We build 20 kg wheeled robots for indoor competitions, and each wheel needs its own drive.
The product is a planetary gearbox on the brushless motor that we already stock, with the road wheel fitted round it.

1. Volume is 800 a year. This is a premium product: torque, length and mass come before price.
2. The ratio is 268/17, which our controllers hold. At 24 V we need 587 rpm without load, 2.5 N m rated and 3.6 N m at starting, in both directions.
3. The motor is a 24 V, 240 W outrunner: 10 A continuous, 9,250 rpm, 0.0248 N m/A. It is 42 mm across and 23.5 mm long, with a 13 mm pilot, three M2.5 threads on a 21 mm circle and a 5 mm shaft. Its maker will machine the shaft end to our drawing. Its leads leave sideways just behind the mounting face and must be secured there.
4. The wheel carries 5 kg, and 200 N radially at its mounting face when the robot lands on one wheel.
5. The wheel has a 65 mm centring bore and six M3 bolts on a 73 mm circle.
6. The chassis plate has a 45 mm hole, through which the motor passes, and six M3 screws evenly spaced on a 51 mm circle. They may enter 5 mm. We can notch the plate for the leads.
7. The whole drive, less its free leads, stays within 90 mm across, 55 mm long and 400 g.
8. The wheel side is delivered open, and the drive must hold its rating like that. Provide for a cover with four M3 screws on a 53 mm circle, and for an outer support of the gears later.
9. Play at the wheel is at most half a degree. With the power off, the wheel must turn by hand.
10. It must last 1,000 hours at rated torque, in dusty halls at 5 to 35 °C.
11. Our workshop must be able to change the wheel bearing without destroying any part.

# The design

**A ratio with two primes in it**

268/17 is 4 × 67/17. Both 67 and 17 are prime, so with the carrier held 17 teeth must drive somewhere and 67 be driven, or multiples of them. In a single stage, a sun of 17 needs a ring of 268 teeth. To fit inside the wheel's 65 mm bore, its module would have to be about 0.24, and the sun, 4.1 mm across, would be thinner than the 5 mm shaft that carries it.

So I use stepped planets: the sun drives a large wheel, and a pinion on the same axis drives the ring. Wheel over pinion must then be 4. With one module throughout, both meshes share a centre distance, so 17 + 4p = 67 − p. That gives a pinion of 10 and a wheel of 40. The ratio is (40/17) × (67/10) = 268/17, with the carrier held and the ring as output. The sum 17 + 40 = 57 divides by three, so three equal planets fit with their teeth all lying alike.

The wheel's bore sets the module. The planet centres lie at 57m/2 and the wheels reach 20.8m further. At 0.7 they sweep 69 mm, more than the bore. At 0.6 the centres lie at 17.1 mm and the sweep is 59.2 mm, so I take 0.6.

The controller will be set to 8 A continuous and 11.5 A at starting. Less 0.6 A of no-load current and 12% for losses, the output is 7.4 × 0.0248 × 15.76 × 0.88 = 2.55 N m, and 3.75 N m at starting. Spur teeth let the wheel drive the train backwards, as the brief asks; a worm might not.

**No room for a bearing round the planets**

The obvious layout is a hub turning inside a fixed housing. But between the 59.2 mm sweep and the 65 mm bore only 2.9 mm of radius is left, and the thin-section bearing that I use takes 6.35 mm. So hub and housing become one turning shell, with its bearing below the planet wheels. The motor and carrier stand still on the chassis, and no lead crosses a turning joint.

The bearing is one sealed four-point type, 50.8 × 63.5 × 6.35, rated at 4 kN. The 200 N acts 4.8 mm from its middle, which tilts it with about 1 N m. A second bearing would add 6.35 mm and almost 40 g and leave only half a millimetre of the length.

The outer ring turns under the load, so it would creep in a loose seat. The shell is shrunk on it: the seat is 63.45 mm, nominally 0.05 under the ring. Six flanged M3 screws on a 68 mm circle bear on both boss and ring and back up that fit.

The inner ring must be held down from above, but the wheels run only 0.5 mm over the carrier, so a whole clamp ring can't pass under them. Three 1.5 mm segments go into the sectors that the wheels leave free. Each presses on the ring with about 1 kN.

**Pinions without an outer plate**

A second carrier plate over the pinions would be the usual support, but the rating must hold with the side open. Each planet therefore runs in two flanged 5 × 13 × 4 ball bearings with centres 8 mm apart, and its pinion overhangs.

At 2.5 N m each pinion carries 2.5/(3 × 0.0201) = 41.5 N, acting 7.4 mm above the upper bearing. That puts 41.5 × 15.4/8 = 80 N on it, or about 96 N with the sun's push and the radial forces. Its life is (1,080/96)³ = 1,420 million turns, or 6,000 hours at 3,930 rpm. Preload shortens that; I estimate 4,000 hours. At starting it carries 138 N against 430 N static.

The short overhang comes from a small tower on the carrier, which lifts the upper bearing into a recess in the wheel. With that bearing kept below the deck, the overhang would be 9.9 mm and the spacing 5.5 mm. The ring's force alone would load it with 116 N, and the life would fall to a third.

An end screw clamps shim, inner rings and a spacer. The spacer is graded in length, so that each pair is preloaded with 10 to 40 N and has no end float.

For the later support, each pinion ends in a 3 mm journal, and three posts on a 33.5 mm circle stand flush with the hub, with M2.5 threads.

**Teeth and materials**

I estimate 880 to 1,030 MPa of contact pressure on the ring's teeth at rated torque, too much for aluminium. So the ring gear is a separate piece of hardened 42CrMo4, pressed into the shell and keyed by six ears. Sun, wheels and pinions are case-hardened 16MnCr5. The ring's tips are cut back to 39.7 mm; under 39.55 they would meet the pinions below their base circles. The price is a contact ratio of only 1.3.

Each tooth is thinned by 0.04 mm. The ring mesh then gives 0.08 mm at a radius of 20.1, or 0.23°, and the sun mesh adds 0.06°.

Carrier and shell are 7075-T6, for strength at low mass. At 800 a year I turn and mill them from bar; a casting tool would not save the bearing seats from being machined. Seats that must run true to each other are turned in one chucking. The outer gears are hobbed, which asks for run-out room beside the teeth. Ring and wheel bores are broached right through. The segments are laser-cut from hard 301 strip. Posts and spacers are turned from 303, and the lead guard is milled from 6061-T6.

**Leads**

The three phase leads and the signal lead leave the motor in a 2.6 mm thick grommet. The guard clamps it in a 2.3 mm channel against the carrier, so a tug should stop there. The leads then turn down through a notch in the chassis plate, clear of the motor's bell, and end in a keyed power plug and a keyed signal housing.

**Putting it together, and apart**

Planet bearings and spacers go into the bare carrier first, pressed by their outer rings. Posts, main bearing and segments follow. The planets slide in with their timing lines parallel and are screwed from below. The motor comes up into the carrier with its sun already pinned on, and its three screws go in between the wheels. The shell, with its ring gear, is warmed to 100 °C. It grows by about 0.12 mm at the seat and drops over the bearing without force. Six screws and the guard finish the job.

To change the main bearing, the guard and the six screws come off, then the warmed shell, the motor, the planets and the segments.

**Check against the brief**

- Volume: met; every piece suits batches of this size. Cost: not costed.
- Ratio: met, exactly. Speed: met, 9,250/15.76 = 587 rpm.
- Torque: 2.55 and 3.75 N m by calculation, alike in both directions; the 12% loss is to be tested. Above 13.6% the rated torque is missed, and the controller must be set nearer the motor's 10 A.
- Motor, wheel, chassis and cover faces: met, with centrings of 13, 65 and 45 mm and screw circles of 21, 73, 51 and 53 mm. The cover's threads are 5.5 mm long. Leads: clamped; the grip is to be tested.
- 5 kg and 200 N: met for the bearing, which is rated at 4 kN. The brief gives no side load for a skid, so that must be asked of the buyer, and the clamping worked out and tested on the robot.
- Size: met, 80 of 90 mm over the lugs and 48.1 of 55 mm long.
- Mass: met on estimate, 320 g with 103 g of motor; a tally of the pieces comes nearer 340 g, of 400 g allowed. To be weighed.
- Open side at full rating: met for the bearings. Outer support: provided for.
- Play: 0.29° nominal against 0.5°, so met on paper; the batch's spread is to be tested. Turning by hand: to be tested.
- Life: met for the planet bearings, at an estimated 4,000 hours against 1,000, and for the main one, for which the brief's 200 N is a twentieth of its rating. The teeth are to be tested: at starting torque their pressure rises by a fifth and can pass the 1,160 MPa that they endure for ever, so starts must stay short. The controller has no time limit for them yet; one must be worked out and set.
- Dust: the main bearing is sealed and the small ones shielded, but the greased teeth are open until the cover is on. Their life in dust is to be tested.
- Heat: the weak spot is the shrink fit. At its loosest it has 0.027 mm, which is gone when the drive is 37 K warmer than at assembly. Then only the six screws hold the ring. The running temperature must be worked out; if it gets there, rings and seats must be paired by size for a tighter fit. To be tested in a 35 °C hall.
- Bearing change: met at the nominal fit. Warmed by 80 K, the shell outgrows the ring by 0.058 mm even if the ring warms as much. The tightest fit, 0.06 mm, needs 83 K, so the shell must then go above 103 °C, if the seals stand it; this is to be tested. It takes heat and nearly a full strip-down.

design.py (build123d, millimetres) builds the pieces and their assembly, and ends with product, the parts list, where each made piece names the folder of its shop programs. Its other words: bodies: what moves as one, the first standing still; joins: how the copies of a body hold; joints: a tree, each at 0 in the pose drawn; flexible: thin and springy; couples: gears, screws, belts and cables; cables: drawn only; order: each copy with the way it comes from, and how far; show: about six seconds of the product at work; stands: false if it is held, hung or bolted down; mounted: what a wall, door or bench holds; part_of: the larger machine; yearly: how many are made in a year; spec: the ratings, loads, sizes and flows of such a product; drives: what moves each axis; tools: tool points with their payload; tolerances: datums, sizes and fits that matter, by piece. Part 1 of 2:

FILE: design.py
"""Compound planetary wheel drive, 268/17, on a 42 mm brushless outrunner; open on the wheel side.

The motor and the carrier stand still on the chassis. The sun turns three stepped planets, and their
pinions turn the ring gear. The planet wheels sweep a wider circle than the hub just above them, which
leaves no room for a bearing between hub and housing: the two are one shell, which turns with the ring
on a thin bearing below the wheels and takes the road wheel on its lugs, as a geared hub motor does.
The wheel side is open: journals, posts and hub holes stand ready for an upper plate and a cover. The
rating needs no plate: each planet runs in a preloaded pair of bearings, the upper one inside its wheel.
"""

import math

from build123d import *


# Gear train: (40 / 17) x (67 / 10) = 268 / 17
MODULE = 0.6
PRESSURE_ANGLE = 20
SUN_TEETH, WHEEL_TEETH, PINION_TEETH, RING_TEETH = 17, 40, 10, 67
SUN_SHIFT, PINION_SHIFT = 0.2, 0.3
WHEEL_SHIFT, RING_SHIFT = -SUN_SHIFT, PINION_SHIFT
THINNING = 0.04  # off each tooth, half the backlash of a mesh
TOOTH_CHAMFER = 0.25  # the tooth ends fall by this from root to tip
# The hob rounds the roots, and undercuts the pinions clear of the ring's tips
PLANETS = 3
PLANET_R = MODULE * (SUN_TEETH + WHEEL_TEETH) / 2
CARRIER_ANGLE = 82.5  # from a lug to the first planet
RING_ANGLE = 90  # from a lug to the marked ear, which is in line with a tooth
LEAD_IN = 0.3
EDGE_BREAK = 0.2
LAND = 0.32  # from a bearing's pitch circle to each ring, in balls

# Output bearing, four-point contact, sealed on both faces
MAIN_BORE, MAIN_D, MAIN_W = 50.8, 63.5, 6.35
MAIN_BALL_D, MAIN_BALLS = 3.18, 33
MAIN_SEAL_T, MAIN_SEAL_DROP, MAIN_SEAL_LIP = 0.5, 0.3, 0.1
MAIN_PRESS, MAIN_SEAT_BAND = 0.05, 0.01  # the outer ring turns under the load; its seat stays tight when the drive is warm
MAIN_SEAT_D = MAIN_D - MAIN_PRESS  # as deep as the batch's rings are wide, so that the heads lie flat on boss and ring

# Clamp segments: they hold the inner ring down in the three sectors that the planet wheels leave free
CLAMP_PCD, HEEL_D = 46.2, 6.5
# Each stands on three heels and presses on the ring with 1 kN, its screws at 0.5 N m
SEGMENT_R, SEGMENT_T, SEGMENT_CORNER_R = 27, 1.5, 0.8
SEGMENT_ANGLES = (-15, 0, 15)
RELIEF_R, RELIEF_W, RELIEF_H, RELIEF_SPAN = 24, 6, 0.2, 60  # in the deck, between heels and ring, which may be 0.13 under width

# Housing
BODY_D, BODY_H = 68.5, 8
COLLAR_D, COLLAR_TOP, COLLAR_CHAMFER = 65, 13.5, 1
HUB_D, HUB_TOP = 58, 17
LUGS, LUG_D, LUG_W, LUG_CHAMFER = 6, 80, 10, 1.2
LUG_PCD, LUG_HOLE_D = 73, 3.3  # M3 bolts of the road wheel
BOSS_PCD, BOSS_D, BOSS_ANGLE = 68, 5.5, 30
ROOT_FILLET = 2
HUB_HOLES, HUB_PCD, HUB_HOLE_ANGLE = 4, 53, 15  # M3 for the cover, whose screws may enter 5
CAVITY_D, CAVITY_TOP = 60.4, 11.5  # hub and housing are one piece over this cavity
EAR_PLAY = 0.2  # in their pockets, as the hardened ears aren't ground

# Ring gear
RING_D, RING_W = 48.5, 5.5
RING_TIP_D = 39.7  # cut back, so that the tips meet the pinions above their base circles
RING_ROOT_R = MODULE * (RING_TEETH / 2 + 1.25 + RING_SHIFT)
RING_SEAT_D, RING_SEAT_H = 48.3, 3.7  # the bore above is wider
RING_PRESS = 0.08  # on the band under the ears, which grips the ring at its middle, so that the teeth stay upright
RING_PILOT_D, RING_PILOT_H = 48, 2.7  # under the band; it guides the ears into their pockets before the press grips
RING_RELIEF = 0.25  # off the diameter between the ears, which isn't ground
EARS, EAR_PCD, EAR_D = 6, 48, 2.9
EAR_FILLET = 0.8  # room for the end mill
EAR_H = 1.5  # the ears rest on the floors of their pockets
DIMPLE_D, DIMPLE_R = 0.8, 24.4

# Sun and planets
SHAFT_D = 5
SUN_W, SUN_PLAY = 5, 0.01
SUN_HUB_D, SUN_HUB_H = 8.3, 4.5  # under the teeth, cross-pinned to the shaft
PIN_D, PIN_L, PIN_WALL, PIN_CHAMFER, PIN_SLOT = 1.5, 8, 0.3, 0.35, 0.18  # spring pin ISO 8752
SUN_DROP = 0.2  # the sun's top lies this far under the wheels' tops
WHEEL_W = 4
WHEEL_RECESS_D, WHEEL_RECESS_H = 17, 2.5  # underneath, round the upper bearing
WHEEL_GAP = 0.5  # over the deck and the output bearing
MARK_FROM, MARK_TO, MARK_W = 5.5, 9.5, 0.4  # timing lines
SPLINE_D, SPLINE_ROOT_D, SPLINE_PLAY = 6.6, 5.3, 0.08  # the pinion's teeth, turned down, drive the wheel
PINION_TOP = 10.15
NECK_D, NECK_H, NECK_CHAMFER = 3.4, 0.5, 0.15
TIP_D, TIP_H = 3, 2.6  # upper journal
JOURNAL_D, JOURNAL_PLAY = 5, 0.005  # lower journal, a push fit; the end screw's 800 N keep the inner rings from creeping
JOURNAL_SHORT = 0.8  # of the lower ring's face, so that the screw clamps even the shortest stack
# The hob's run-out leaves flutes 0.07 deep in the top 1.5 of that journal; it is drawn round

# Planet bearings F695ZZ, back to back, with a spacer and a shim DIN 988
SMALL_D, SMALL_W, SMALL_FLANGE_D, SMALL_FLANGE_W = 13, 4, 15, 1
SMALL_BALL_D, SMALL_BALLS, SHIELD_T = 2, 8, 0.2
SMALL_SEAT_D, SMALL_SEAT_BAND = SMALL_D - 0.015, 0.005  # N6: each is pressed in by its outer ring, up to its flange
# The spacers are graded in steps of 0.005, and each pair gets the one that preloads it with 10 to 40 N; one length
SPACER_L, SPACER_BORE, SPACER_D = 4, 5.05, 7
SPACER_COLLAR_D, SPACER_COLLAR_W = 12.5, 1  # keeps it in the journal's way while the planet is out
BEARING_STACK = 2 * SMALL_W + SPACER_L
SHIM_BORE, SHIM_D, SHIM_T = 5.06, 10, 0.5

# Posts
POST_PCD, POST_D = 33.5, 4.2
POST_H = HUB_TOP - MAIN_W  # flush with the hub
POST_ANGLE = 180 / PLANETS
POST_SOCKET_D, POST_SOCKET_H = 4.25, 1.5  # each stands in a socket and is screwed from below
POST_L = POST_H + POST_SOCKET_H

# Carrier
FLANGE_D, FLANGE_H, FLANGE_CHAMFER = 60, 4, 1
SHOULDER_D, SHOULDER_H = 53.5, 0.5
CARRIER_H = FLANGE_H + SHOULDER_H + MAIN_W
SEAT_PLAY = 0.01
TOWER_D = 15.6  # one for each upper planet bearing, reaching into its wheel
TOWER_H = WHEEL_GAP + WHEEL_RECESS_H - SHIM_T - SMALL_FLANGE_W
RECESS_D = 15.4  # round the flanges of the lower planet bearings
RECESS_H = CARRIER_H + TOWER_H - BEARING_STACK + 2 * SMALL_FLANGE_W
POCKET_PCD, POCKET_D, POCKET_H, POCKET_ANGLE = 36, 5, 9, 38
POCKET_ANGLES = [k * 360 / PLANETS + side * POCKET_ANGLE for k in range(PLANETS) for side in (-1, 1)]
MOTOR_PCD, CAP_SINK_D = 21, 5
# Chassis face: a spigot h7 and six pads with blind M3, whose screws may enter 5; the plate is notched for the leads
SPIGOT_D, SPIGOT_H, SPIGOT_BORE = 45, 1.5, 42.4
PADS, PAD_PCD, PAD_W, PAD_H, PAD_ANGLE = 6, 51, 6, 3.3, 30
PAD_ROOT_D, PAD_FILLET, PAD_THREAD_L = 45.4, 2.5, 5.5

# Lead guard; its middle is measured from the first planet
GUARD_R, GUARD_CORNER_R, GUARD_TOP = 31, 2, 4.6
GUARD_ANGLE, GUARD_SPAN = -90, 169
# Inside of the guard, which fits round three of the pads
GUARD_H, GUARD_FLOOR, GUARD_PLAY = 3.1, 0.8, 0.2
GUARD_RIM_R, GUARD_RIM_SPAN, GUARD_RIM_ANGLE = FLANGE_D / 2 + 0.05, 90, -35
GUARD_PCD, GUARD_SCREW_ANGLE, GUARD_SINK_D, GUARD_SINK_H = 54, 76, 5, 1.4
GUARD_SCREW_ANGLES = [GUARD_ANGLE + side * GUARD_SCREW_ANGLE for side in (-1, 1)]

# The motor's leads leave between two pads, in a grommet that the guard squeezes against the carrier
CHANNEL_ANGLE, CHANNEL_W, CHANNEL_CORNER_R = 30, 10, 2.2
LEAD_ANGLE = GUARD_ANGLE + CHANNEL_ANGLE
GROMMET_R, GROMMET_W, GROMMET_H = 27, 9.6, 2.6
PHASE_LEAD_D, SIGNAL_LEAD_D, LEAD_PITCH, LEAD_BEND_R = 1.8, 2, 2.2, 7
LEAD_ACROSS = [(k - 1.5) * LEAD_PITCH for k in range(4)]  # three phases, then the signal lead

# In-line connectors on the leads' free ends, as they lie beside the motor
CONNECTOR_ANGLE, CONNECTOR_WALL = LEAD_ANGLE + 45, 0.6
PLUG_R, SOCKET_R = 37, 49
PLUG_W, PLUG_H, PLUG_L, PLUG_CORNER_R = 11.5, 5.2, 16, 2.2  # MR30, male, with the cap over its solder cups
PLUG_DEPTH, PLUG_PITCH, PLUG_PIN_D = 6.2, 3.5, 2
SOCKET_W, SOCKET_H, SOCKET_L = 10, 2.8, 5.7  # JST GHR-07V-S crimp housing
SOCKET_LATCH_W, SOCKET_LATCH_H, SOCKET_WAYS, SOCKET_PITCH = 4, 1.35, 7, 1.25

# Motor, from its rear end
MOTOR_D, MOTOR_L = 42, 23.5
CAP_D, CAP_H, CAP_TOP = 36.5, 3, 4.2
NOTCHES, NOTCH_W, NOTCH_H, NOTCH_Z, NOTCH_R, NOTCH_ANGLE = 12, 3, 2.2, 0.3, 12, 23
# Inside of the motor
PILOT_D, PILOT_H, PILOT_PLAY = 13, 2, 0.02
BASE_Z, BASE_WALL, BASE_BOSS_D, BASE_BOSS_H = 18, 1, 5, 5
BELL_TOP, BELL_WALL = 17.5, 1.2
STATOR_D, STATOR_H, STATOR_Z, STATOR_BORE, STATOR_YOKE_D = 35, 8, 7, 12, 16.5
SLOTS, TOOTH_W, SHOE_T, SLOT_GAP = 12, 2.6, 1.2, 2
COIL_FROM, COIL_TO, COIL_END, COIL_ANGLE = 8.8, 15.6, 1.8, 13.5
POLES, MAGNET_T, MAGNET_SPAN, MAGNET_H = 14, 2, 20, 9
ROTOR_BEARING_D, ROTOR_BEARING_W, ROTOR_BEARING_Z = 10, 4, (5, 20.5)
ROTOR_BALL_D, ROTOR_BALLS = 1.2, 9
ROTOR_HUB_D, SHAFT_RECESS = 6.6, 0.15
BOARD_D, BOARD_T, HALL_R, HALL_SIZE = 39.6, 0.8, 18.4, (1.6, 2.9, 1)
LEAD_ROOT_R = 14.5

# Screws, all fitted with medium thread locker; a thread is (diameter, pitch)
M3, M2_5 = (3, 0.5), (2.5, 0.45)
CLAMP_HEAD_D, CLAMP_RIM_H, CLAMP_DOME_D, CLAMP_HEAD_H = 6.5, 1, 5, 2  # these heads back up the fit of the output bearing's outer ring
# Lengths, threads and the other heads
CLAMP_SCREW_L, SEGMENT_SCREW_L, PLANET_SCREW_L, CAP_SCREW_L, GUARD_SCREW_L = 5, 6, 5, 10, 5
CAP_HEAD = [(2.25, 0), (2.25, 2.25), (2.05, 2.5)]  # ISO 4762 M2.5, as (radius, z)
BUTTON_HEAD = [(2.35, 0), (2.35, 0.2), (2.15, 0.55), (1.65, 1.05), (0.95, 1.4)]  # ISO 7380 M2.5
M3_BUTTON_HEAD = [(2.85, 0), (2.85, 0.25), (2.6, 0.66), (2, 1.25), (1.2, 1.65)]  # ISO 7380 M3
WAFER_HEAD = [(3.5, 0), (3.5, 0.8), (3.3, 1)]
M3_CLEAR_D, M2_5_CLEAR_D, CAP_SCREW_REACH = 3.3, 2.9, 4
MOTOR_SINK_H = CARRIER_H + CAP_SCREW_REACH - CAP_SCREW_L
POST_SINK_H = MOTOR_SINK_H - POST_SOCKET_H
CLAMP_THREAD_L, POST_THREAD_L = 5.8, 5
TAP_ROOM = 2  # pitches of core hole under a blind thread

# Heights in the product
CARRIER_Z = MOTOR_L
MAIN_Z = HOUSING_Z = CARRIER_Z + FLANGE_H + SHOULDER_H
DECK_Z = CARRIER_Z + CARRIER_H
PLANET_Z = DECK_Z + WHEEL_GAP
STACK_TOP = DECK_Z + TOWER_H + SMALL_FLANGE_W
SUN_Z = PLANET_Z + WHEEL_W - SUN_DROP - SUN_W
PIN_Z = SUN_Z - SUN_HUB_H / 2
RING_Z = HOUSING_Z + HUB_TOP - RING_W
GUARD_Z = CARRIER_Z - GUARD_H
LEAD_Z = CARRIER_Z - (GUARD_H - GUARD_FLOOR) / 2
JOURNAL_L = SHIM_T + BEARING_STACK - JOURNAL_SHORT
JOURNAL_END = WHEEL_RECESS_H - JOURNAL_L  # from the wheel's underside

# Timing: the first planet's teeth follow from the ring's, and the sun's from the planet's; all planets lie alike
PLANET_ANGLES = [CARRIER_ANGLE + k * 360 / PLANETS for k in range(PLANETS)]
RING_GAP_ANGLE = RING_ANGLE - 180 / RING_TEETH
PLANET_PHASE = (CARRIER_ANGLE + (RING_GAP_ANGLE - CARRIER_ANGLE) * RING_TEETH / PINION_TEETH) % (360 / PINION_TEETH)
SUN_PHASE = (CARRIER_ANGLE + ((CARRIER_ANGLE + 180 - PLANET_PHASE) * WHEEL_TEETH + 180) / SUN_TEETH) % (360 / SUN_TEETH)

UP = (Align.CENTER, Align.CENTER, Align.MIN)
DOWN = (Align.CENTER, Align.CENTER, Align.MAX)


def polar(radius, angle):
    return radius * math.cos(math.radians(angle)), radius * math.sin(math.radians(angle))


def tip_r(teeth, shift):
    return MODULE * (teeth / 2 + 1 + shift)


def root_r(teeth, shift):
    return MODULE * (teeth / 2 - 1.25 + shift)


def flank(teeth, shift, inner, outer, thinning):
    """Points (radius, half the tooth's angle) up an involute flank; below the base circle it runs radially."""
    alpha = math.radians(PRESSURE_ANGLE)
    base = MODULE * teeth / 2 * math.cos(alpha)
    at_base = (math.pi / 2 + 2 * shift * math.tan(alpha) - thinning / MODULE) / teeth + math.tan(alpha) - alpha
    first, last = (math.sqrt(max((radius / base) ** 2 - 1, 0)) for radius in (inner, outer))
    rolls = [first + (last - first) * k / 5 for k in range(6)]
    points = [(base * math.hypot(1, roll), math.degrees(at_base - roll + math.atan(roll))) for roll in rolls]
    return [(inner, points[0][1]), *points] if inner < base else points


def gear_sketch(teeth, side, phase=0):
    """A toothed outline with that flank, and with a tooth at the phase angle."""
    (inner, foot), (outer, _) = side[0], side[-1]
    radial = side[1][1] == foot
    with BuildSketch() as outline:
        with BuildLine():
            for k in range(teeth):
                middle, pitch = phase + k * 360 / teeth, 360 / teeth
                rise, fall = ([polar(radius, middle + way * half) for radius, half in side] for way in (-1, 1))
                for points in (rise, fall):
                    if radial:
                        Line(*points[:2])
                    Spline(*points[1:] if radial else points)
                ThreePointArc(rise[-1], polar(outer, middle), fall[-1])
                ThreePointArc(fall[0], polar(inner, middle + pitch / 2), polar(inner, middle + pitch - foot))
        make_face()
    return outline.sketch


def spur_sketch(teeth, shift):
    """Teeth that stand a little beyond the blank, which gives them their tips."""
    return gear_sketch(teeth, flank(teeth, shift, root_r(teeth, shift), tip_r(teeth, shift) + 0.05, THINNING))


def section_sketch(points):
    """Half a section through the axis, from points (radius, z)."""
    with BuildSketch(Plane.XZ) as section:
        with BuildLine():
            Polyline(*points, close=True)
        make_face()
    return section.sketch


def sector_sketch(inner, outer, span, z=0, corner=0):
    """Part of a ring, symmetric about x, with rounded outer corners."""
    with BuildSketch(Plane.XY.offset(z)) as sector:
        with BuildLine():
            inside = CenterArc((0, 0), inner, -span / 2, span)
            outside = CenterArc((0, 0), outer, -span / 2, span)
            Line(inside @ 0, outside @ 0)
            Line(inside @ 1, outside @ 1)
        make_face()
        if corner:
            fillet(vertices_at(sector, outer), corner)
    return sector.sketch


def vertices_at(sketch, radius):
    """The corners of a sketch that lie on a circle about its origin, less the circle's own seam."""
    return [v for v in sketch.vertices() if abs(math.hypot(v.X, v.Y) - radius) < 1e-4 and abs(v.Y) > 1e-4]


def eared_sketch(diameter, ear, z):
    """The ring gear's keyed outline, with an ear on x."""
    with BuildSketch(Plane.XY.offset(z)) as outline:
        Circle(diameter / 2)
        with PolarLocations(EAR_PCD / 2, EARS):
            Circle(ear / 2)
        fillet(vertices_at(outline, diameter / 2), EAR_FILLET)
    return outline.sketch


def body_sketch():
    """The housing's outline, with its lugs and screw bosses."""
    with BuildSketch() as outline:
        Circle(BODY_D / 2)
        with PolarLocations(0, LUGS):
            Rectangle(LUG_D, LUG_W, align=(Align.MIN, Align.CENTER))
        Circle(LUG_D / 2, mode=Mode.INTERSECT)
        chamfer(vertices_at(outline, LUG_D / 2), LUG_CHAMFER)
        with PolarLocations(BOSS_PCD / 2, LUGS, BOSS_ANGLE):
            Circle(BOSS_D / 2)
        fillet(vertices_at(outline, BODY_D / 2), ROOT_FILLET)
    return outline.sketch


def pad_sketch(play=0):
    """The ring round the motor with its six chassis pads, or the room that they take."""
    width = PAD_W + 2 * play
    with BuildSketch() as outline:
        Circle(PAD_ROOT_D / 2 + play)
        with PolarLocations(PAD_PCD / 4, PADS, PAD_ANGLE):
            SlotCenterToCenter(PAD_PCD / 2, width)
        fillet(vertices_at(outline, PAD_ROOT_D / 2 + play), PAD_FILLET - play)
    return outline.sketch


def guard_sketch():
    """The guard's outline: notched inside for the pads, and outside where the leads turn down."""
    plate, pads = sector_sketch(SPIGOT_BORE / 2, GUARD_R, GUARD_SPAN, corner=GUARD_CORNER_R), pad_sketch(GUARD_PLAY)
    with BuildSketch() as outline:
        add(plate)
        add(pads, rotation=-GUARD_ANGLE, mode=Mode.SUBTRACT)
        with PolarLocations(GROMMET_R, 1, CHANNEL_ANGLE):
            RectangleRounded(CHANNEL_W, CHANNEL_W, CHANNEL_CORNER_R, align=(Align.MIN, Align.CENTER), mode=Mode.SUBTRACT)
    return outline.sketch


def segment_sketch():
    """A clamp segment's outline about the drive's axis, symmetric about x."""
    with BuildSketch() as outline:
        for angle in SEGMENT_ANGLES:
            with PolarLocations(CLAMP_PCD / 2 + HEEL_D / 2, 1, angle):
                SlotCenterToCenter(HEEL_D, HEEL_D)
        add(sector_sketch(CLAMP_PCD / 2, SEGMENT_R + 1, SEGMENT_ANGLES[-1] - SEGMENT_ANGLES[0]))
        Circle(SEGMENT_R, mode=Mode.INTERSECT)
        cusps = [v for v in outline.vertices() if math.hypot(v.X, v.Y) < CLAMP_PCD / 2 and abs(v.Y) > 1]
        fillet(cusps + vertices_at(outline, SEGMENT_R), SEGMENT_CORNER_R)
    return outline.sketch


def blind_thread(thread, length):
    """A tapped hole down from z = 0, with the core hole that runs on under it."""
    diameter, pitch = thread
    with BuildPart() as hole:
        Cylinder(diameter / 2, length, align=DOWN)
        Cylinder((diameter - pitch) / 2, length + TAP_ROOM * pitch, align=DOWN)
    return hole.part


RING_BAND = [(RING_PILOT_D / 2, LEAD_IN), (RING_PILOT_D / 2, RING_PILOT_H - LEAD_IN),
             *(((RING_SEAT_D + RING_PRESS) / 2, z) for z in (RING_PILOT_H, RING_W - EAR_H))]  # pilot and band, as (radius, z)
RING_GAP_FLANK = flank(RING_TEETH, RING_SHIFT, RING_TIP_D / 2 - 0.05, RING_ROOT_R, -THINNING)
SPLINE_FLANK = flank(PINION_TEETH, PINION_SHIFT, SPLINE_ROOT_D / 2, (SPLINE_D + SPLINE_PLAY) / 2, THINNING - SPLINE_PLAY)


def make_housing():
    outline, pockets = body_sketch(), eared_sketch(RING_D, EAR_D + EAR_PLAY, HUB_TOP)
    crown = section_sketch([
        (0, BODY_H), (COLLAR_D / 2, BODY_H), (COLLAR_D / 2, COLLAR_TOP - COLLAR_CHAMFER),
        (COLLAR_D / 2 - COLLAR_CHAMFER, COLLAR_TOP), (HUB_D / 2, COLLAR_TOP), (HUB_D / 2, HUB_TOP - EDGE_BREAK),
        (HUB_D / 2 - EDGE_BREAK, HUB_TOP), (0, HUB_TOP)])
    bores = section_sketch([
        (0, 0), (MAIN_SEAT_D / 2 + LEAD_IN, 0), (MAIN_SEAT_D / 2, LEAD_IN), (MAIN_SEAT_D / 2, MAIN_W), (CAVITY_D / 2, MAIN_W),
        (CAVITY_D / 2, CAVITY_TOP), (RING_SEAT_D / 2, CAVITY_TOP), (RING_SEAT_D / 2, CAVITY_TOP + RING_SEAT_H),
        (RING_D / 2, CAVITY_TOP + RING_SEAT_H + LEAD_IN), (RING_D / 2, HUB_TOP), (0, HUB_TOP)])
    clamp_hole = blind_thread(M3, CLAMP_THREAD_L)
    with BuildPart() as housing:
        extrude(outline, BODY_H, dir=(0, 0, 1))
        revolve(crown, Axis.Z)
        revolve(bores, Axis.Z, mode=Mode.SUBTRACT)
        extrude(pockets.rotate(Axis.Z, RING_ANGLE), EAR_H, dir=(0, 0, -1), mode=Mode.SUBTRACT)
        chamfer(housing.faces().sort_by(Axis.Z)[-1].inner_wires()[0].edges(), LEAD_IN)
        with PolarLocations(LUG_PCD / 2, LUGS):
            Cylinder(LUG_HOLE_D / 2, BODY_H, align=UP, mode=Mode.SUBTRACT)
        with PolarLocations(BOSS_PCD / 2, LUGS, BOSS_ANGLE):
            add(clamp_hole, rotation=(180, 0, 0), mode=Mode.SUBTRACT)
        with Locations((0, 0, HUB_TOP)), PolarLocations(HUB_PCD / 2, HUB_HOLES, HUB_HOLE_ANGLE):
            Hole(M3[0] / 2, HUB_TOP - CAVITY_TOP)
    return housing.part


def make_ring_gear():
    tip = RING_TIP_D / 2
    band = section_sketch([(0, 0), (RING_PILOT_D / 2 - LEAD_IN, 0), *RING_BAND, (0, RING_W - EAR_H)])
    bore = section_sketch([(0, 0), (RING_ROOT_R + 0.05, 0), (tip, TOOTH_CHAMFER), (tip, RING_W - TOOTH_CHAMFER),
                           (RING_ROOT_R + 0.05, RING_W), (0, RING_W)])
    ears = eared_sketch(RING_D - RING_RELIEF, EAR_D, RING_W - EAR_H)
    gaps = gear_sketch(RING_TEETH, RING_GAP_FLANK, 180 / RING_TEETH)
    with BuildPart() as ring:
        extrude(ears, EAR_H, dir=(0, 0, 1))
        chamfer(ring.edges().group_by(Axis.Z)[-1], EDGE_BREAK)
        revolve(band, Axis.Z)
        revolve(bore, Axis.Z, mode=Mode.SUBTRACT)
        extrude(gaps, RING_W, dir=(0, 0, 1), mode=Mode.SUBTRACT)
        with Locations((DIMPLE_R, 0, RING_W)):  # timing mark
            Cone(0, DIMPLE_D / 2, DIMPLE_D / 2, align=DOWN, mode=Mode.SUBTRACT)
    return ring.part


def rim_profile(teeth, shift, width):
    """The rim of a spur gear's turned blank, with chamfered tooth ends."""
    heel, tip = root_r(teeth, shift) - 0.05, tip_r(teeth, shift)
    return [(heel, 0), (tip, TOOTH_CHAMFER), (tip, width - TOOTH_CHAMFER), (heel, width)]


def make_sun():
    bore, hub = (SHAFT_D + SUN_PLAY) / 2, SUN_HUB_D / 2
    blank = section_sketch([
        (bore, LEAD_IN - SUN_HUB_H), (bore + LEAD_IN, -SUN_HUB_H), (hub - EDGE_BREAK, -SUN_HUB_H), (hub, EDGE_BREAK - SUN_HUB_H),
        (hub, 0), *rim_profile(SUN_TEETH, SUN_SHIFT, SUN_W), (bore, SUN_W)])
    teeth = spur_sketch(SUN_TEETH, SUN_SHIFT)
    with BuildPart() as sun:
        revolve(blank, Axis.Z)
        extrude(teeth, SUN_W + SUN_HUB_H, both=True, mode=Mode.INTERSECT)
        with Locations((0, 0, -SUN_HUB_H / 2)):
            Cylinder(PIN_D / 2, SUN_HUB_D + 1, rotation=(0, 90, 0), mode=Mode.SUBTRACT)
    return sun.part


def make_planet_wheel():
    bore = SPLINE_ROOT_D / 2 - 0.05
    blank = section_sketch([
        (bore, WHEEL_RECESS_H + LEAD_IN), (bore + LEAD_IN, WHEEL_RECESS_H), (WHEEL_RECESS_D / 2, WHEEL_RECESS_H), (WHEEL_RECESS_D / 2, 0),
        *rim_profile(WHEEL_TEETH, WHEEL_SHIFT, WHEEL_W), (bore, WHEEL_W)])
    teeth, spline = spur_sketch(WHEEL_TEETH, WHEEL_SHIFT), gear_sketch(PINION_TEETH, SPLINE_FLANK)
    with BuildPart() as wheel:
        revolve(blank, Axis.Z)
        extrude(teeth, WHEEL_W, dir=(0, 0, 1), mode=Mode.INTERSECT)
        extrude(spline, WHEEL_W, dir=(0, 0, 1), mode=Mode.SUBTRACT)
        with Locations((0, 0, WHEEL_W)):  # two timing lines, in line with teeth of wheel and pinion
            with PolarLocations((MARK_FROM + MARK_TO) / 2, 2):
                Box(MARK_TO - MARK_FROM, MARK_W / math.sqrt(2), MARK_W / math.sqrt(2), rotation=(45, 0, 0), mode=Mode.SUBTRACT)
            for radius in (MARK_FROM, MARK_TO):
                with PolarLocations(radius, 2):
                    Cone(0, MARK_W / 2 + 0.01, MARK_W / 2 + 0.01, align=DOWN, mode=Mode.SUBTRACT)
    return wheel.part


def make_planet_pinion():
    """z = 0 is its wheel's underside."""
    journal, tip = (JOURNAL_D - JOURNAL_PLAY) / 2, tip_r(PINION_TEETH, PINION_SHIFT)
    neck_top = PINION_TOP + NECK_H
    blank = section_sketch([
        (0, WHEEL_RECESS_H), (SPLINE_D / 2 - EDGE_BREAK, WHEEL_RECESS_H), (SPLINE_D / 2, WHEEL_RECESS_H + EDGE_BREAK),
        (SPLINE_D / 2, WHEEL_W), (tip, WHEEL_W), (tip, PINION_TOP - TOOTH_CHAMFER), (root_r(PINION_TEETH, PINION_SHIFT) - 0.05, PINION_TOP),
        (NECK_D / 2, PINION_TOP), (NECK_D / 2, neck_top - NECK_CHAMFER), (NECK_D / 2 - NECK_CHAMFER, neck_top), (TIP_D / 2, neck_top),
        (TIP_D / 2, neck_top + TIP_H - EDGE_BREAK), (TIP_D / 2 - EDGE_BREAK, neck_top + TIP_H), (0, neck_top + TIP_H)])
    teeth, end_hole = spur_sketch(PINION_TEETH, PINION_SHIFT), blind_thread(M3, CLAMP_THREAD_L)
    with BuildPart() as pinion:
        revolve(blank, Axis.Z)
        extrude(teeth, neck_top + TIP_H, both=True, mode=Mode.INTERSECT)
        with Locations((0, 0, JOURNAL_END)):
            Cylinder(journal, JOURNAL_L, align=UP)
            chamfer(pinion.edges().sort_by(Axis.Z)[0], LEAD_IN)
            add(end_hole, rotation=(180, 0, 0), mode=Mode.SUBTRACT)
    return pinion.part


def make_planet_spacer():
    with BuildPart() as spacer:
        Cylinder(SPACER_D / 2, SPACER_L, align=UP)
        with Locations((0, 0, SPACER_L / 2)):
            Cylinder(SPACER_COLLAR_D / 2, SPACER_COLLAR_W)
        Hole(SPACER_BORE / 2)
        chamfer(spacer.edges().filter_by(GeomType.CIRCLE).group_by(SortBy.RADIUS)[0], EDGE_BREAK)
    return spacer.part


def make_clamp_segment():
    outline = segment_sketch()
    with BuildPart() as segment:
        extrude(outline, SEGMENT_T, dir=(0, 0, 1))
        with Locations([polar(CLAMP_PCD / 2, angle) for angle in SEGMENT_ANGLES]):
            Hole(M3_CLEAR_D / 2)
    return segment.part


def make_post():
    """Alike at both ends: M2.5 for its own screw below, and for the upper carrier plate's above."""
    diameter, pitch = M2_5
    with BuildPart() as post:
        Cylinder(POST_D / 2, POST_L, align=UP)
        Hole((diameter - pitch) / 2)
        with Locations((0, 0, 0), (0, 0, POST_L - POST_THREAD_L)):
            Cylinder(diameter / 2, POST_THREAD_L, align=UP, mode=Mode.SUBTRACT)
    return post.part


def make_carrier():
    """The motor plate, with the motor's face at z = 0 and the first planet on x."""
    seat, step, foot = (MAIN_BORE - SEAT_PLAY) / 2, FLANGE_H + SHOULDER_H, -PAD_H - SPIGOT_H
    section = section_sketch([
        (0, foot), (SPIGOT_D / 2 - LEAD_IN, foot), (SPIGOT_D / 2, foot + LEAD_IN), (SPIGOT_D / 2, 0),
        (FLANGE_D / 2 - FLANGE_CHAMFER, 0), (FLANGE_D / 2, FLANGE_CHAMFER), (FLANGE_D / 2, FLANGE_H), (SHOULDER_D / 2, FLANGE_H),
        (SHOULDER_D / 2, step), (seat, step), (seat, CARRIER_H - RELIEF_H - LEAD_IN), (seat - LEAD_IN, CARRIER_H), (0, CARRIER_H)])
    bores = section_sketch([
        (0, foot), (SPIGOT_BORE / 2 + LEAD_IN, foot), (SPIGOT_BORE / 2, foot + LEAD_IN), (SPIGOT_BORE / 2, 0),
        (PILOT_D / 2 + LEAD_IN, 0), (PILOT_D / 2, LEAD_IN), (PILOT_D / 2, CARRIER_H), (0, CARRIER_H)])
    pads, clamp_hole, pad_hole = pad_sketch(), blind_thread(M3, CLAMP_THREAD_L), blind_thread(M3, PAD_THREAD_L)
    with BuildPart() as carrier:
        revolve(section, Axis.Z)
        extrude(pads, PAD_H, dir=(0, 0, -1))
        revolve(bores, Axis.Z, mode=Mode.SUBTRACT)
        with BuildSketch(Plane.XY.offset(CARRIER_H)), PolarLocations(0, PLANETS, POST_ANGLE):
            SlotArc(Edge.make_circle(RELIEF_R, start_angle=-RELIEF_SPAN / 2, end_angle=RELIEF_SPAN / 2), RELIEF_W)
        extrude(amount=-RELIEF_H, mode=Mode.SUBTRACT)
        with Locations((0, 0, CARRIER_H)):
            with PolarLocations(PLANET_R, PLANETS):
                Cylinder(TOWER_D / 2, TOWER_H, align=UP)
                Hole(SMALL_SEAT_D / 2)
            with PolarLocations(POST_PCD / 2, PLANETS, POST_ANGLE):
                CounterSinkHole(POST_SOCKET_D / 2, POST_SOCKET_D / 2 + LEAD_IN, POST_SOCKET_H, counter_sink_angle=90)
                Hole(M2_5_CLEAR_D / 2)
            with PolarLocations(MOTOR_PCD / 2, PLANETS, POST_ANGLE):
                CounterBoreHole(M2_5_CLEAR_D / 2, CAP_SINK_D / 2, MOTOR_SINK_H)
            for angle in SEGMENT_ANGLES:
                with PolarLocations(CLAMP_PCD / 2, PLANETS, POST_ANGLE + angle):
                    add(clamp_hole, mode=Mode.SUBTRACT)
        with Locations((0, 0, foot)), PolarLocations(PLANET_R, PLANETS):
            Cylinder(RECESS_D / 2, RECESS_H - foot, align=UP, mode=Mode.SUBTRACT)
        with PolarLocations(POST_PCD / 2, PLANETS, POST_ANGLE):
            Cylinder(CAP_SINK_D / 2, POST_SINK_H, align=UP, mode=Mode.SUBTRACT)
        mouths = [edge for edge in carrier.edges().filter_by(GeomType.CIRCLE) if abs(edge.radius - SMALL_SEAT_D / 2) < 1e-4]
        chamfer(mouths, LEAD_IN)
        with Locations([polar(POCKET_PCD / 2, angle) for angle in POCKET_ANGLES]):
            Cylinder(POCKET_D / 2, POCKET_H, align=UP, mode=Mode.SUBTRACT)
        with Locations((0, 0, -PAD_H)), PolarLocations(PAD_PCD / 2, PADS, PAD_ANGLE):
            add(pad_hole, rotation=(180, 0, 0), mode=Mode.SUBTRACT)
        with Locations([polar(GUARD_PCD / 2, angle) for angle in GUARD_SCREW_ANGLES]):
            Cylinder(M2_5[0] / 2, step, align=UP, mode=Mode.SUBTRACT)
        with PolarLocations(SPIGOT_D / 2, 1, LEAD_ANGLE):  # the grommet's gap
            Box(CHANNEL_W, CHANNEL_W, -foot, align=DOWN, mode=Mode.SUBTRACT)
    return carrier.part


def make_lead_guard():
    """Clamps the grommet of the motor's leads; the pads and its rim place it on the carrier's flange."""
    plate = guard_sketch()
    rim = sector_sketch(GUARD_RIM_R, GUARD_R, GUARD_RIM_SPAN, GUARD_H)
    with BuildPart() as guard:
        extrude(plate, GUARD_H, dir=(0, 0, 1))
        extrude(rim.rotate(Axis.Z, GUARD_RIM_ANGLE), GUARD_TOP - GUARD_H, dir=(0, 0, 1))
        with Locations((0, 0, GUARD_FLOOR)), PolarLocations(GROMMET_R, 1, CHANNEL_ANGLE):
            Box(2 * CHANNEL_W, CHANNEL_W, GUARD_H, align=UP, mode=Mode.SUBTRACT)
        with Locations([polar(GUARD_PCD / 2, side * GUARD_SCREW_ANGLE) for side in (-1, 1)]):
            Cylinder(M2_5_CLEAR_D / 2, GUARD_H, align=UP, mode=Mode.SUBTRACT)
            Cylinder(GUARD_SINK_D / 2, GUARD_SINK_H, align=UP, mode=Mode.SUBTRACT)
    return guard.part


# Bought: bearings and shims


def race(bore, outer, width, ball, inner, flange=0, shielded=False):
    """The inner or the outer ring of a ball bearing, with its half of the track."""
    pitch, land = (bore + outer) / 4, LAND * ball
    low, high = (bore / 2, pitch - land) if inner else (pitch + land, outer / 2)
    with BuildPart() as ring:
        with BuildSketch(Plane.XZ) as section:
            with Locations(((low + high) / 2, width / 2)):
                Rectangle(high - low, width)
            chamfer(section.vertices(), width * 0.04)
            if flange:
                with Locations((flange / 2, width)):
                    Rectangle(flange / 2 - (low + high) / 2, SMALL_FLANGE_W, align=(Align.MAX, Align.MAX))
            if shielded:
                with Locations((low, 2 * SHIELD_T), (low, width - 2 * SHIELD_T)):
                    Rectangle(1.7 * land, SHIELD_T, align=(Align.MAX, Align.CENTER))
            with Locations((pitch, width / 2)):
                Circle(ball * 0.52, mode=Mode.SUBTRACT)
        revolve(axis=Axis.Z)
    return ring.part


def ball_set(bore, outer, width, ball, count):
    """A bearing's balls in their cage."""
    pitch = (bore + outer) / 4
    with BuildPart() as balls:
        with BuildSketch(Plane.XZ), Locations((pitch, width / 2 + ball * 0.2)):
            Rectangle(ball * 0.35, ball * 0.8)
        revolve(axis=Axis.Z)
        with Locations((0, 0, width / 2)), PolarLocations(pitch, count):
            Sphere(ball / 2)
    return balls.part


def make_main_inner_ring():
    return race(MAIN_BORE, MAIN_D, MAIN_W, MAIN_BALL_D, inner=True)


def make_main_outer_ring():
    return race(MAIN_BORE, MAIN_D, MAIN_W, MAIN_BALL_D, inner=False)


def make_main_balls():
    return ball_set(MAIN_BORE, MAIN_D, MAIN_W, MAIN_BALL_D, MAIN_BALLS)


def make_main_seal():
    """Drawn free: its bead is snapped into the outer ring, and its lip presses on the inner ring's land."""
    pitch, land = (MAIN_BORE + MAIN_D) / 4, LAND * MAIN_BALL_D
    with BuildPart() as seal:
        with BuildSketch(Plane.XZ), Locations((pitch, 0)):
            Rectangle(2 * (land + MAIN_SEAL_LIP), MAIN_SEAL_T, align=(Align.CENTER, Align.MIN))
        revolve(axis=Axis.Z)
    return seal.part


def make_planet_inner_ring():
    return race(JOURNAL_D, SMALL_D, SMALL_W, SMALL_BALL_D, inner=True)


def make_planet_outer_ring():
    return race(JOURNAL_D, SMALL_D, SMALL_W, SMALL_BALL_D, inner=False, flange=SMALL_FLANGE_D, shielded=True)


def make_planet_balls():
    return ball_set(JOURNAL_D, SMALL_D, SMALL_W, SMALL_BALL_D, SMALL_BALLS)


def make_shim():
    with BuildPart() as shim:
        Cylinder(SHIM_D / 2, SHIM_T, align=UP)
        Hole(SHIM_BORE / 2)
    return shim.part


# Bought: pin and screws


def make_sun_pin():
    """Lies along x, about its middle, with the slot in the line of the load."""
    with BuildPart() as pin:
        Cylinder(PIN_D / 2, PIN_L, rotation=(0, 90, 0))
        chamfer(pin.edges().filter_by(GeomType.CIRCLE), PIN_CHAMFER, PIN_WALL / 2)
        Cylinder(PIN_D / 2 - PIN_WALL, PIN_L, rotation=(0, 90, 0), mode=Mode.SUBTRACT)
        Box(PIN_L, PIN_D, PIN_SLOT, align=(Align.CENTER, Align.MAX, Align.CENTER), mode=Mode.SUBTRACT)
    return pin.part


def socket_screw(diameter, length, head, key, key_depth):
    """head: its outline (radius, z) from the bearing face upward."""
    section = section_sketch([(0, -length), (diameter / 2 - LEAD_IN, -length), (diameter / 2, LEAD_IN - length),
                              (diameter / 2, 0), *head, (0, head[-1][1])])
    with BuildPart() as screw:
        revolve(section, Axis.Z)
        with BuildSketch(Plane.XY.offset(head[-1][1])):
            RegularPolygon(key / 2, 6, major_radius=False)
        extrude(amount=-key_depth, mode=Mode.SUBTRACT)
    return screw.part


def make_clamp_screw():
    rim, dome, rise = CLAMP_HEAD_D / 2, CLAMP_DOME_D / 2, CLAMP_HEAD_H - CLAMP_RIM_H
    head = [(rim, 0), (rim, CLAMP_RIM_H), (dome, CLAMP_RIM_H), (0.82 * dome, CLAMP_RIM_H + 0.6 * rise), (0.55 * dome, CLAMP_HEAD_H)]
    return socket_screw(M3[0], CLAMP_SCREW_L, head, key=2, key_depth=1.2)


def make_segment_screw():
    return socket_screw(M3[0], SEGMENT_SCREW_L, M3_BUTTON_HEAD, key=2, key_depth=1.1)


def make_planet_screw():
    return socket_screw(M3[0], PLANET_SCREW_L, WAFER_HEAD, key=1.5, key_depth=1.5)


def make_cap_screw():
    return socket_screw(M2_5[0], CAP_SCREW_L, CAP_HEAD, key=2, key_depth=1.4)


def make_guard_screw():
    return socket_screw(M2_5[0], GUARD_SCREW_L, BUTTON_HEAD, key=1.5, key_depth=0.8)


# Bought: the motor, clocked like the carrier, and its connectors


def make_motor_base():
    rim, deck, seat = MOTOR_D / 2, MOTOR_L - BASE_WALL, ROTOR_BEARING_D / 2
    rear, front = ROTOR_BEARING_Z
    pilot, top = (PILOT_D - PILOT_PLAY) / 2, MOTOR_L + PILOT_H
    section = section_sketch([
        (seat, rear), (STATOR_BORE / 2, rear), (STATOR_BORE / 2, STATOR_Z + STATOR_H), (PILOT_D / 2, STATOR_Z + STATOR_H),
        (PILOT_D / 2, deck), (rim - BASE_WALL, deck), (rim - BASE_WALL, BASE_Z), (rim, BASE_Z), (rim, MOTOR_L),
        (pilot, MOTOR_L), (pilot, top - LEAD_IN), (pilot - LEAD_IN, top), (seat, top), (seat, front), (seat - 0.6, front),
        (seat - 0.6, rear + ROTOR_BEARING_W), (seat, rear + ROTOR_BEARING_W)])
    with BuildPart() as base:
        revolve(section, Axis.Z)
        with Locations((0, 0, MOTOR_L)):
            with PolarLocations(MOTOR_PCD / 2, PLANETS, POST_ANGLE):
                Cylinder(BASE_BOSS_D / 2, BASE_BOSS_H, align=DOWN)
                Hole(M2_5[0] / 2, BASE_BOSS_H)
        with Locations((0, 0, LEAD_Z - GROMMET_H / 2)), PolarLocations(rim, 1, LEAD_ANGLE):  # the leads' window
            Box(2 * (rim - LEAD_ROOT_R), GROMMET_W, GROMMET_H, align=UP, mode=Mode.SUBTRACT)
    return base.part


def make_motor_stator():
    with BuildPart() as stator:
        with BuildSketch():
            Circle(STATOR_D / 2)
            Circle(STATOR_D / 2 - SHOE_T, mode=Mode.SUBTRACT)
            with PolarLocations(STATOR_D / 2, SLOTS, 180 / SLOTS):
                Rectangle(4 * SHOE_T, SLOT_GAP, mode=Mode.SUBTRACT)
            with PolarLocations(0, SLOTS):
                Rectangle(STATOR_D / 2 - SHOE_T / 2, TOOTH_W, align=(Align.MIN, Align.CENTER))
            Circle(STATOR_YOKE_D / 2)
            Circle(STATOR_BORE / 2, mode=Mode.SUBTRACT)
        extrude(amount=STATOR_H)
    return stator.part


def make_motor_winding():
    """Twelve coils and the ring that links them."""
    spread = math.tan(math.radians(COIL_ANGLE))
    with BuildPart() as winding:
        with BuildSketch(Plane.XY.offset(-COIL_END)), PolarLocations(0, SLOTS):
            Polygon((COIL_FROM, -COIL_FROM * spread), (COIL_TO, -COIL_TO * spread), (COIL_TO, COIL_TO * spread),
                    (COIL_FROM, COIL_FROM * spread), align=None)
        extrude(amount=STATOR_H + 2 * COIL_END)
        with Locations((0, 0, STATOR_H + COIL_END / 2)):
            Torus(COIL_FROM + COIL_END / 2, COIL_END / 3)
        with PolarLocations(0, SLOTS):
            Box(STATOR_D / 2, TOOTH_W, STATOR_H, align=(Align.MIN, Align.CENTER, Align.MIN), mode=Mode.SUBTRACT)
    return winding.part


def make_motor_sensor_board():
    """Three Hall sensors over the magnets; the notch passes the phase leads."""
    with BuildPart() as board:
        with BuildSketch():
            Circle(BOARD_D / 2)
            Circle(PILOT_D / 2, mode=Mode.SUBTRACT)
            with PolarLocations(BOARD_D / 2, 1, LEAD_ANGLE), Locations((0, LEAD_ACROSS[1])):
                Rectangle(BOARD_D - 2 * (LEAD_ROOT_R - PHASE_LEAD_D), 3 * LEAD_PITCH, mode=Mode.SUBTRACT)
        extrude(amount=BOARD_T)
        with PolarLocations(HALL_R, 3):
            Box(*HALL_SIZE, align=DOWN)
    return board.part


def make_motor_bell():
    rim, inside = MOTOR_D / 2, MOTOR_D / 2 - BELL_WALL
    section = section_sketch([
        (SHAFT_D / 2, 0), (CAP_D / 2, 0), (CAP_D / 2, CAP_H), (rim, CAP_TOP), (rim, BELL_TOP), (inside, BELL_TOP),
        (inside, CAP_TOP + 0.5), (CAP_D / 2 - BELL_WALL, CAP_H + 0.4), (ROTOR_HUB_D / 2, CAP_H + 0.4),
        (ROTOR_HUB_D / 2, ROTOR_BEARING_Z[0]), (SHAFT_D / 2, ROTOR_BEARING_Z[0])])
    with BuildPart() as bell:
        revolve(section, Axis.Z)
        with Locations((0, 0, NOTCH_Z)), PolarLocations(NOTCH_R, NOTCHES, NOTCH_ANGLE):  # fan channels, and their vents
            Box(rim - NOTCH_R, NOTCH_W, NOTCH_H, align=(Align.MIN, Align.CENTER, Align.MIN), mode=Mode.SUBTRACT)
            Box(NOTCH_W, NOTCH_W, CAP_TOP, align=(Align.MIN, Align.CENTER, Align.MIN), mode=Mode.SUBTRACT)
    return bell.part


def make_motor_magnet():
    section = sector_sketch(MOTOR_D / 2 - BELL_WALL - MAGNET_T, MOTOR_D / 2 - BELL_WALL, MAGNET_SPAN)
    with BuildPart() as magnet:
        extrude(section, MAGNET_H / 2, both=True)
    return magnet.part


def make_motor_shaft():
    with BuildPart() as shaft:
        Cylinder(SHAFT_D / 2, SUN_Z + SUN_W - SHAFT_RECESS, align=UP)
        chamfer(shaft.edges().sort_by(Axis.Z)[-1], LEAD_IN)
        with Locations((0, 0, PIN_Z)):  # the motor is ordered with this cross hole
            Cylinder(PIN_D / 2, SHAFT_D + 1, rotation=(0, 90, 0), mode=Mode.SUBTRACT)
    return shaft.part


def make_motor_inner_ring():
    return race(SHAFT_D, ROTOR_BEARING_D, ROTOR_BEARING_W, ROTOR_BALL_D, inner=True)


def make_motor_outer_ring():
    return race(SHAFT_D, ROTOR_BEARING_D, ROTOR_BEARING_W, ROTOR_BALL_D, inner=False, shielded=True)


def make_motor_balls():
    return ball_set(SHAFT_D, ROTOR_BEARING_D, ROTOR_BEARING_W, ROTOR_BALL_D, ROTOR_BALLS)

def make_motor_grommet():
    """Moulded on the leads, which run along x; drawn free, 0.3 thicker than its channel."""
    inner = MOTOR_D / 2 - BASE_WALL
    with BuildPart() as grommet:
        with BuildSketch(Plane.YZ.offset(inner)):
            RectangleRounded(GROMMET_W, GROMMET_H, LEAD_IN)
            for across, diameter in zip(LEAD_ACROSS, [PHASE_LEAD_D] * 3 + [SIGNAL_LEAD_D]):
                with Locations((across, 0)):
                    Circle(diameter / 2, mode=Mode.SUBTRACT)
        extrude(amount=GROMMET_R - inner)
    return grommet.part


def make_phase_plug():
    """The leads enter its cap at the origin; its keyed shroud opens toward +y."""
    mouth = Plane.XZ.offset(-PLUG_L)
    with BuildPart() as plug:
        with BuildSketch(mouth):
            RectangleRounded(PLUG_W, PLUG_H, PLUG_CORNER_R)
        extrude(amount=PLUG_L)
        with BuildSketch(mouth):
            RectangleRounded(PLUG_W - 2 * CONNECTOR_WALL, PLUG_H - 2 * CONNECTOR_WALL, PLUG_CORNER_R - CONNECTOR_WALL)
            with Locations((PLUG_PITCH / 2, PLUG_H / 2 - CONNECTOR_WALL)):  # the key
                Rectangle(CONNECTOR_WALL, CONNECTOR_WALL, mode=Mode.SUBTRACT)
        extrude(amount=PLUG_DEPTH, mode=Mode.SUBTRACT)
        with BuildSketch(mouth.offset(1)), GridLocations(PLUG_PITCH, 0, 3, 1):
            Circle(PLUG_PIN_D / 2)
        extrude(amount=PLUG_DEPTH)
    return plug.part


def make_signal_socket():
    """The lead enters at the origin; its contacts open toward +y, and its latch keys it."""
    forward = (Align.CENTER, Align.MIN, Align.CENTER)
    with BuildPart() as socket:
        Box(SOCKET_W, SOCKET_L, SOCKET_H, align=forward)
        with Locations((0, 0, (SOCKET_H + SOCKET_LATCH_H) / 2)):
            Box(SOCKET_LATCH_W, SOCKET_L, SOCKET_LATCH_H, align=forward)
        with Locations((0, SOCKET_L / 2, 0)), GridLocations(SOCKET_PITCH, 0, SOCKET_WAYS, 1):
            Box(CONNECTOR_WALL, SOCKET_L, SOCKET_H - 2 * CONNECTOR_WALL, align=forward, mode=Mode.SUBTRACT)
    return socket.part


def place(radius, angle, z, turn=0, flip=False):
    return Pos(*polar(radius, angle), z) * Rot(0, 0, turn) * Rot(180 if flip else 0, 0, 0)


def lead_point(angle, radius, across, z):
    """A point of a lead that leaves the motor at that angle of the carrier."""
    return list((Rot(0, 0, CARRIER_ANGLE + angle) * Pos(radius, across, z)).position)


def lead(diameter, colour, across, start_z, end_r, end_z):
    """From inside the motor through the grommet, down clear of the bell, and round to its connector."""
    outward, onward = lead_point(LEAD_ANGLE, 1, 0, 0), lead_point(CONNECTOR_ANGLE, 0, 1, 0)
    return {"d": diameter, "finish": f"{colour} plastic", "through": [
        ["carrier", lead_point(LEAD_ANGLE, LEAD_ROOT_R, across, start_z), Z_UP],
        ["carrier", lead_point(LEAD_ANGLE, MOTOR_D / 2 - BASE_WALL, across, LEAD_Z), outward],
        ["carrier", lead_point(LEAD_ANGLE, GROMMET_R, across, LEAD_Z), outward],
        ["carrier", lead_point(LEAD_ANGLE, GROMMET_R + LEAD_BEND_R, across, LEAD_Z - LEAD_BEND_R), Z_DOWN],
        ["carrier", lead_point(CONNECTOR_ANGLE, end_r, 0, end_z), onward]]}


def copies(name, count):
    return [f"{name}-{k + 1}" for k in range(count)]


if __name__ == "__main__":
    pinion, wheel, post, shim, spacer = make_planet_pinion(), make_planet_wheel(), make_post(), make_shim(), make_planet_spacer()
    small_inner, small_outer, small_balls = make_planet_inner_ring(), make_planet_outer_ring(), make_planet_balls()
    motor_inner, motor_outer, motor_balls, magnet = make_motor_inner_ring(), make_motor_outer_ring(), make_motor_balls(), make_motor_magnet()
    clamp_screw, cap_screw, guard_screw = make_clamp_screw(), make_cap_screw(), make_guard_screw()
    segment, segment_screw, planet_screw, seal = make_clamp_segment(), make_segment_screw(), make_planet_screw(), make_main_seal()
    post_angles = [angle + POST_ANGLE for angle in PLANET_ANGLES]
    boss_angles = [BOSS_ANGLE + k * 360 / LUGS for k in range(LUGS)]
    planet_places = [place(PLANET_R, angle, PLANET_Z, PLANET_PHASE) for angle in PLANET_ANGLES]
    bearing_places = [place(PLANET_R, angle, z, flip=flip) for z, flip in ((STACK_TOP - SMALL_W, False), (STACK_TOP - SMALL_W - SPACER_L, True)) for angle in PLANET_ANGLES]
    lead_way, connector_way = CARRIER_ANGLE + LEAD_ANGLE, CARRIER_ANGLE + CONNECTOR_ANGLE
    assembly = Compound(children=[
        place(0, 0, CARRIER_Z, CARRIER_ANGLE) * make_carrier(),  # Carrier-1
        Pos(0, 0, HOUSING_Z) * make_housing(),  # Housing-1
        place(0, 0, RING_Z, RING_ANGLE) * make_ring_gear(),  # Ring gear-1
        place(0, 0, SUN_Z, SUN_PHASE) * make_sun(),  # Sun-1
        place(0, 0, PIN_Z, SUN_PHASE) * make_sun_pin(),  # Sun pin-1
        *[at * pinion for at in planet_places],  # Planet pinion
        *[at * wheel for at in planet_places],  # Planet wheel
        *[place(POST_PCD / 2, angle, DECK_Z - POST_SOCKET_H) * post for angle in post_angles],  # Post
        place(0, 0, GUARD_Z, CARRIER_ANGLE + GUARD_ANGLE) * make_lead_guard(),  # Lead guard-1
        Pos(0, 0, MAIN_Z) * make_main_inner_ring(),  # Main inner ring-1
        Pos(0, 0, MAIN_Z) * make_main_outer_ring(),  # Main outer ring-1
        Pos(0, 0, MAIN_Z) * make_main_balls(),  # Main balls-1
        *[Pos(0, 0, z) * seal for z in (MAIN_Z + MAIN_SEAL_DROP, DECK_Z - MAIN_SEAL_DROP - MAIN_SEAL_T)],  # Main seal
        *[place(0, 0, DECK_Z, angle) * segment for angle in post_angles],  # Clamp segment
        *[at * small_inner for at in bearing_places],  # Planet inner ring
        *[at * small_outer for at in bearing_places],  # Planet outer ring
        *[at * small_balls for at in bearing_places],  # Planet balls
        *[place(PLANET_R, angle, STACK_TOP) * shim for angle in PLANET_ANGLES],  # Shim
        *[place(PLANET_R, angle, STACK_TOP - SMALL_W - SPACER_L) * spacer for angle in PLANET_ANGLES],  # Planet spacer
        *[place(PLANET_R, angle, STACK_TOP - BEARING_STACK, flip=True) * planet_screw for angle in PLANET_ANGLES],  # Planet screw
        *[place(BOSS_PCD / 2, angle, MAIN_Z, flip=True) * clamp_screw for angle in boss_angles],  # Clamp screw
        *[place(CLAMP_PCD / 2, angle + side, DECK_Z + SEGMENT_T) * segment_screw for angle in post_angles for side in SEGMENT_ANGLES],  # Segment screw
        *[place(MOTOR_PCD / 2, angle, DECK_Z - MOTOR_SINK_H) * cap_screw for angle in post_angles],  # Cap screw
        *[place(POST_PCD / 2, angle, CARRIER_Z + POST_SINK_H, flip=True) * cap_screw for angle in post_angles],  # Cap screw
        *[place(GUARD_PCD / 2, CARRIER_ANGLE + angle, GUARD_Z + GUARD_SINK_H, flip=True) * guard_screw for angle in GUARD_SCREW_ANGLES],  # Guard screw
        place(0, 0, 0, CARRIER_ANGLE) * make_motor_base(),  # Motor base-1
        place(0, 0, STATOR_Z, lead_way) * make_motor_stator(),  # Motor stator-1
        place(0, 0, STATOR_Z, lead_way) * make_motor_winding(),  # Motor winding-1
        place(0, 0, MOTOR_L - BASE_BOSS_H - BOARD_T, CARRIER_ANGLE) * make_motor_sensor_board(),  # Motor sensor board-1
        Location() * make_motor_bell(),  # Motor bell-1
        place(0, 0, 0, SUN_PHASE) * make_motor_shaft(),  # Motor shaft-1
        *[place(0, 0, STATOR_Z + STATOR_H / 2, k * 360 / POLES) * magnet for k in range(POLES)],  # Motor magnet
        *[Pos(0, 0, z) * motor_inner for z in ROTOR_BEARING_Z],  # Motor inner ring
        *[Pos(0, 0, z) * motor_outer for z in ROTOR_BEARING_Z],  # Motor outer ring
        *[Pos(0, 0, z) * motor_balls for z in ROTOR_BEARING_Z],  # Motor balls
        place(0, 0, LEAD_Z, lead_way) * make_motor_grommet(),  # Motor grommet-1
        place(PLUG_R, connector_way, PLUG_H / 2, connector_way) * make_phase_plug(),  # Phase plug-1
        place(SOCKET_R, connector_way, SOCKET_H / 2, connector_way) * make_signal_socket(),  # Signal socket-1
    ])

MOTOR = "brushless outrunner motor 3508, 42 mm, 24 V 10 A, 9250 rpm, 0.0248 N m/A, with Hall sensors, thermistor, leads and cross-drilled shaft"
MAIN_BEARING = "thin section bearing 50.8 x 63.5 x 6.35, four-point, 4 kN, sealed on both faces (JA020XP0)"
MAIN_BEARING_PARTS = ["Main inner ring-1", "Main outer ring-1", "Main balls-1", *copies("Main seal", 2)]
PLANET_BEARING = "flanged ball bearing F695ZZ 5 x 13 x 4, clearance MC4, 1080 N dynamic, 430 N static"
PLANET_BEARING_PARTS = ["Planet outer ring", "Planet inner ring", "Planet balls"]
MOTOR_FIXED = ["Motor base-1", "Motor stator-1", "Motor winding-1", "Motor sensor board-1", "Motor grommet-1",
               *copies("Motor outer ring", 2), *copies("Motor balls", 2)]
MOTOR_TURNING = ["Motor bell-1", "Motor shaft-1", *copies("Motor magnet", POLES), *copies("Motor inner ring", 2)]
EACH = range(1, PLANETS + 1)
Z_UP, Z_DOWN = [0, 0, 1], [0, 0, -1]
RATED_NM, STARTING_NM, OUTPUT_RPM, WHEEL_LOAD_KG = 2.5, 3.6, 587, 5

product = {
    "name": "Compound planetary wheel drive 268/17",
    "yearly": 800,
    "pieces": {
        "Carrier": {"folder": "carrier", "material": "aluminium 7075-T6", "finish": "black anodised"},
        "Housing": {"folder": "housing", "material": "aluminium 7075-T6", "finish": "black anodised"},
        "Ring gear": {"folder": "ring_gear", "material": "alloy steel 42CrMo4", "finish": "steel"},
        "Sun": {"folder": "sun", "material": "case-hardening steel 16MnCr5", "finish": "steel"},
        "Planet pinion": {"folder": "planet_pinion", "material": "case-hardening steel 16MnCr5", "finish": "steel"},
        "Planet wheel": {"folder": "planet_wheel", "material": "case-hardening steel 16MnCr5", "finish": "steel"},
        "Post": {"folder": "post", "material": "stainless steel 303", "finish": "stainless steel"},
        "Lead guard": {"folder": "lead_guard", "material": "aluminium 6061-T6", "finish": "black anodised"},
        "Planet spacer": {"folder": "planet_spacer", "material": "stainless steel 303", "finish": "stainless steel"},
        "Clamp segment": {"folder": "clamp_segment", "material": "stainless spring steel 301", "finish": "stainless steel"},
        "Main inner ring": {"bought": MAIN_BEARING, "material": "bearing steel", "finish": "ground steel", "grams": 16},
        "Main outer ring": {"bought": MAIN_BEARING, "material": "bearing steel", "finish": "ground steel", "grams": 17.9},
        "Main balls": {"bought": MAIN_BEARING, "material": "steel balls in a brass cage", "finish": "brass", "grams": 5},
        "Main seal": {"bought": MAIN_BEARING, "material": "rubber NBR", "finish": "black rubber", "grams": 0.3},
        "Planet inner ring": {"bought": PLANET_BEARING, "material": "bearing steel", "finish": "ground steel", "grams": 0.7},
        "Planet outer ring": {"bought": PLANET_BEARING, "material": "bearing steel", "finish": "ground steel", "grams": 1.8},
        "Planet balls": {"bought": PLANET_BEARING, "material": "bearing steel", "finish": "ground steel", "grams": 0.3},
        "Shim": {"bought": "shim ring 5 x 10 x 0.5, steel, DIN 988", "material": "steel strip, cold rolled", "finish": "steel", "grams": 0.23},
        "Sun pin": {"bought": "slotted spring pin ISO 8752 1.5 x 8, heavy duty, 1.58 kN", "material": "spring steel",
                    "finish": "oiled spring steel", "grams": 0.07, "flexible": True},
        "Clamp screw": {"bought": "flanged button head socket screw M3x5, flange 6.5 x 1", "material": "stainless steel",
                        "finish": "stainless steel", "grams": 0.6,
                        "threads": [{"male": True, "d": M3[0], "pitch": M3[1], "from": [0, 0, 0], "to": [0, 0, -CLAMP_SCREW_L]}]},
        "Planet screw": {"bought": "wafer head socket screw M3x5, head 7 x 1, class 10.9", "material": "alloy steel",
                         "finish": "blackened steel", "grams": 0.5,
                         "threads": [{"male": True, "d": M3[0], "pitch": M3[1], "from": [0, 0, 0], "to": [0, 0, -PLANET_SCREW_L]}]},
        "Segment screw": {"bought": "ISO7380 M3x6", "finish": "stainless steel"},
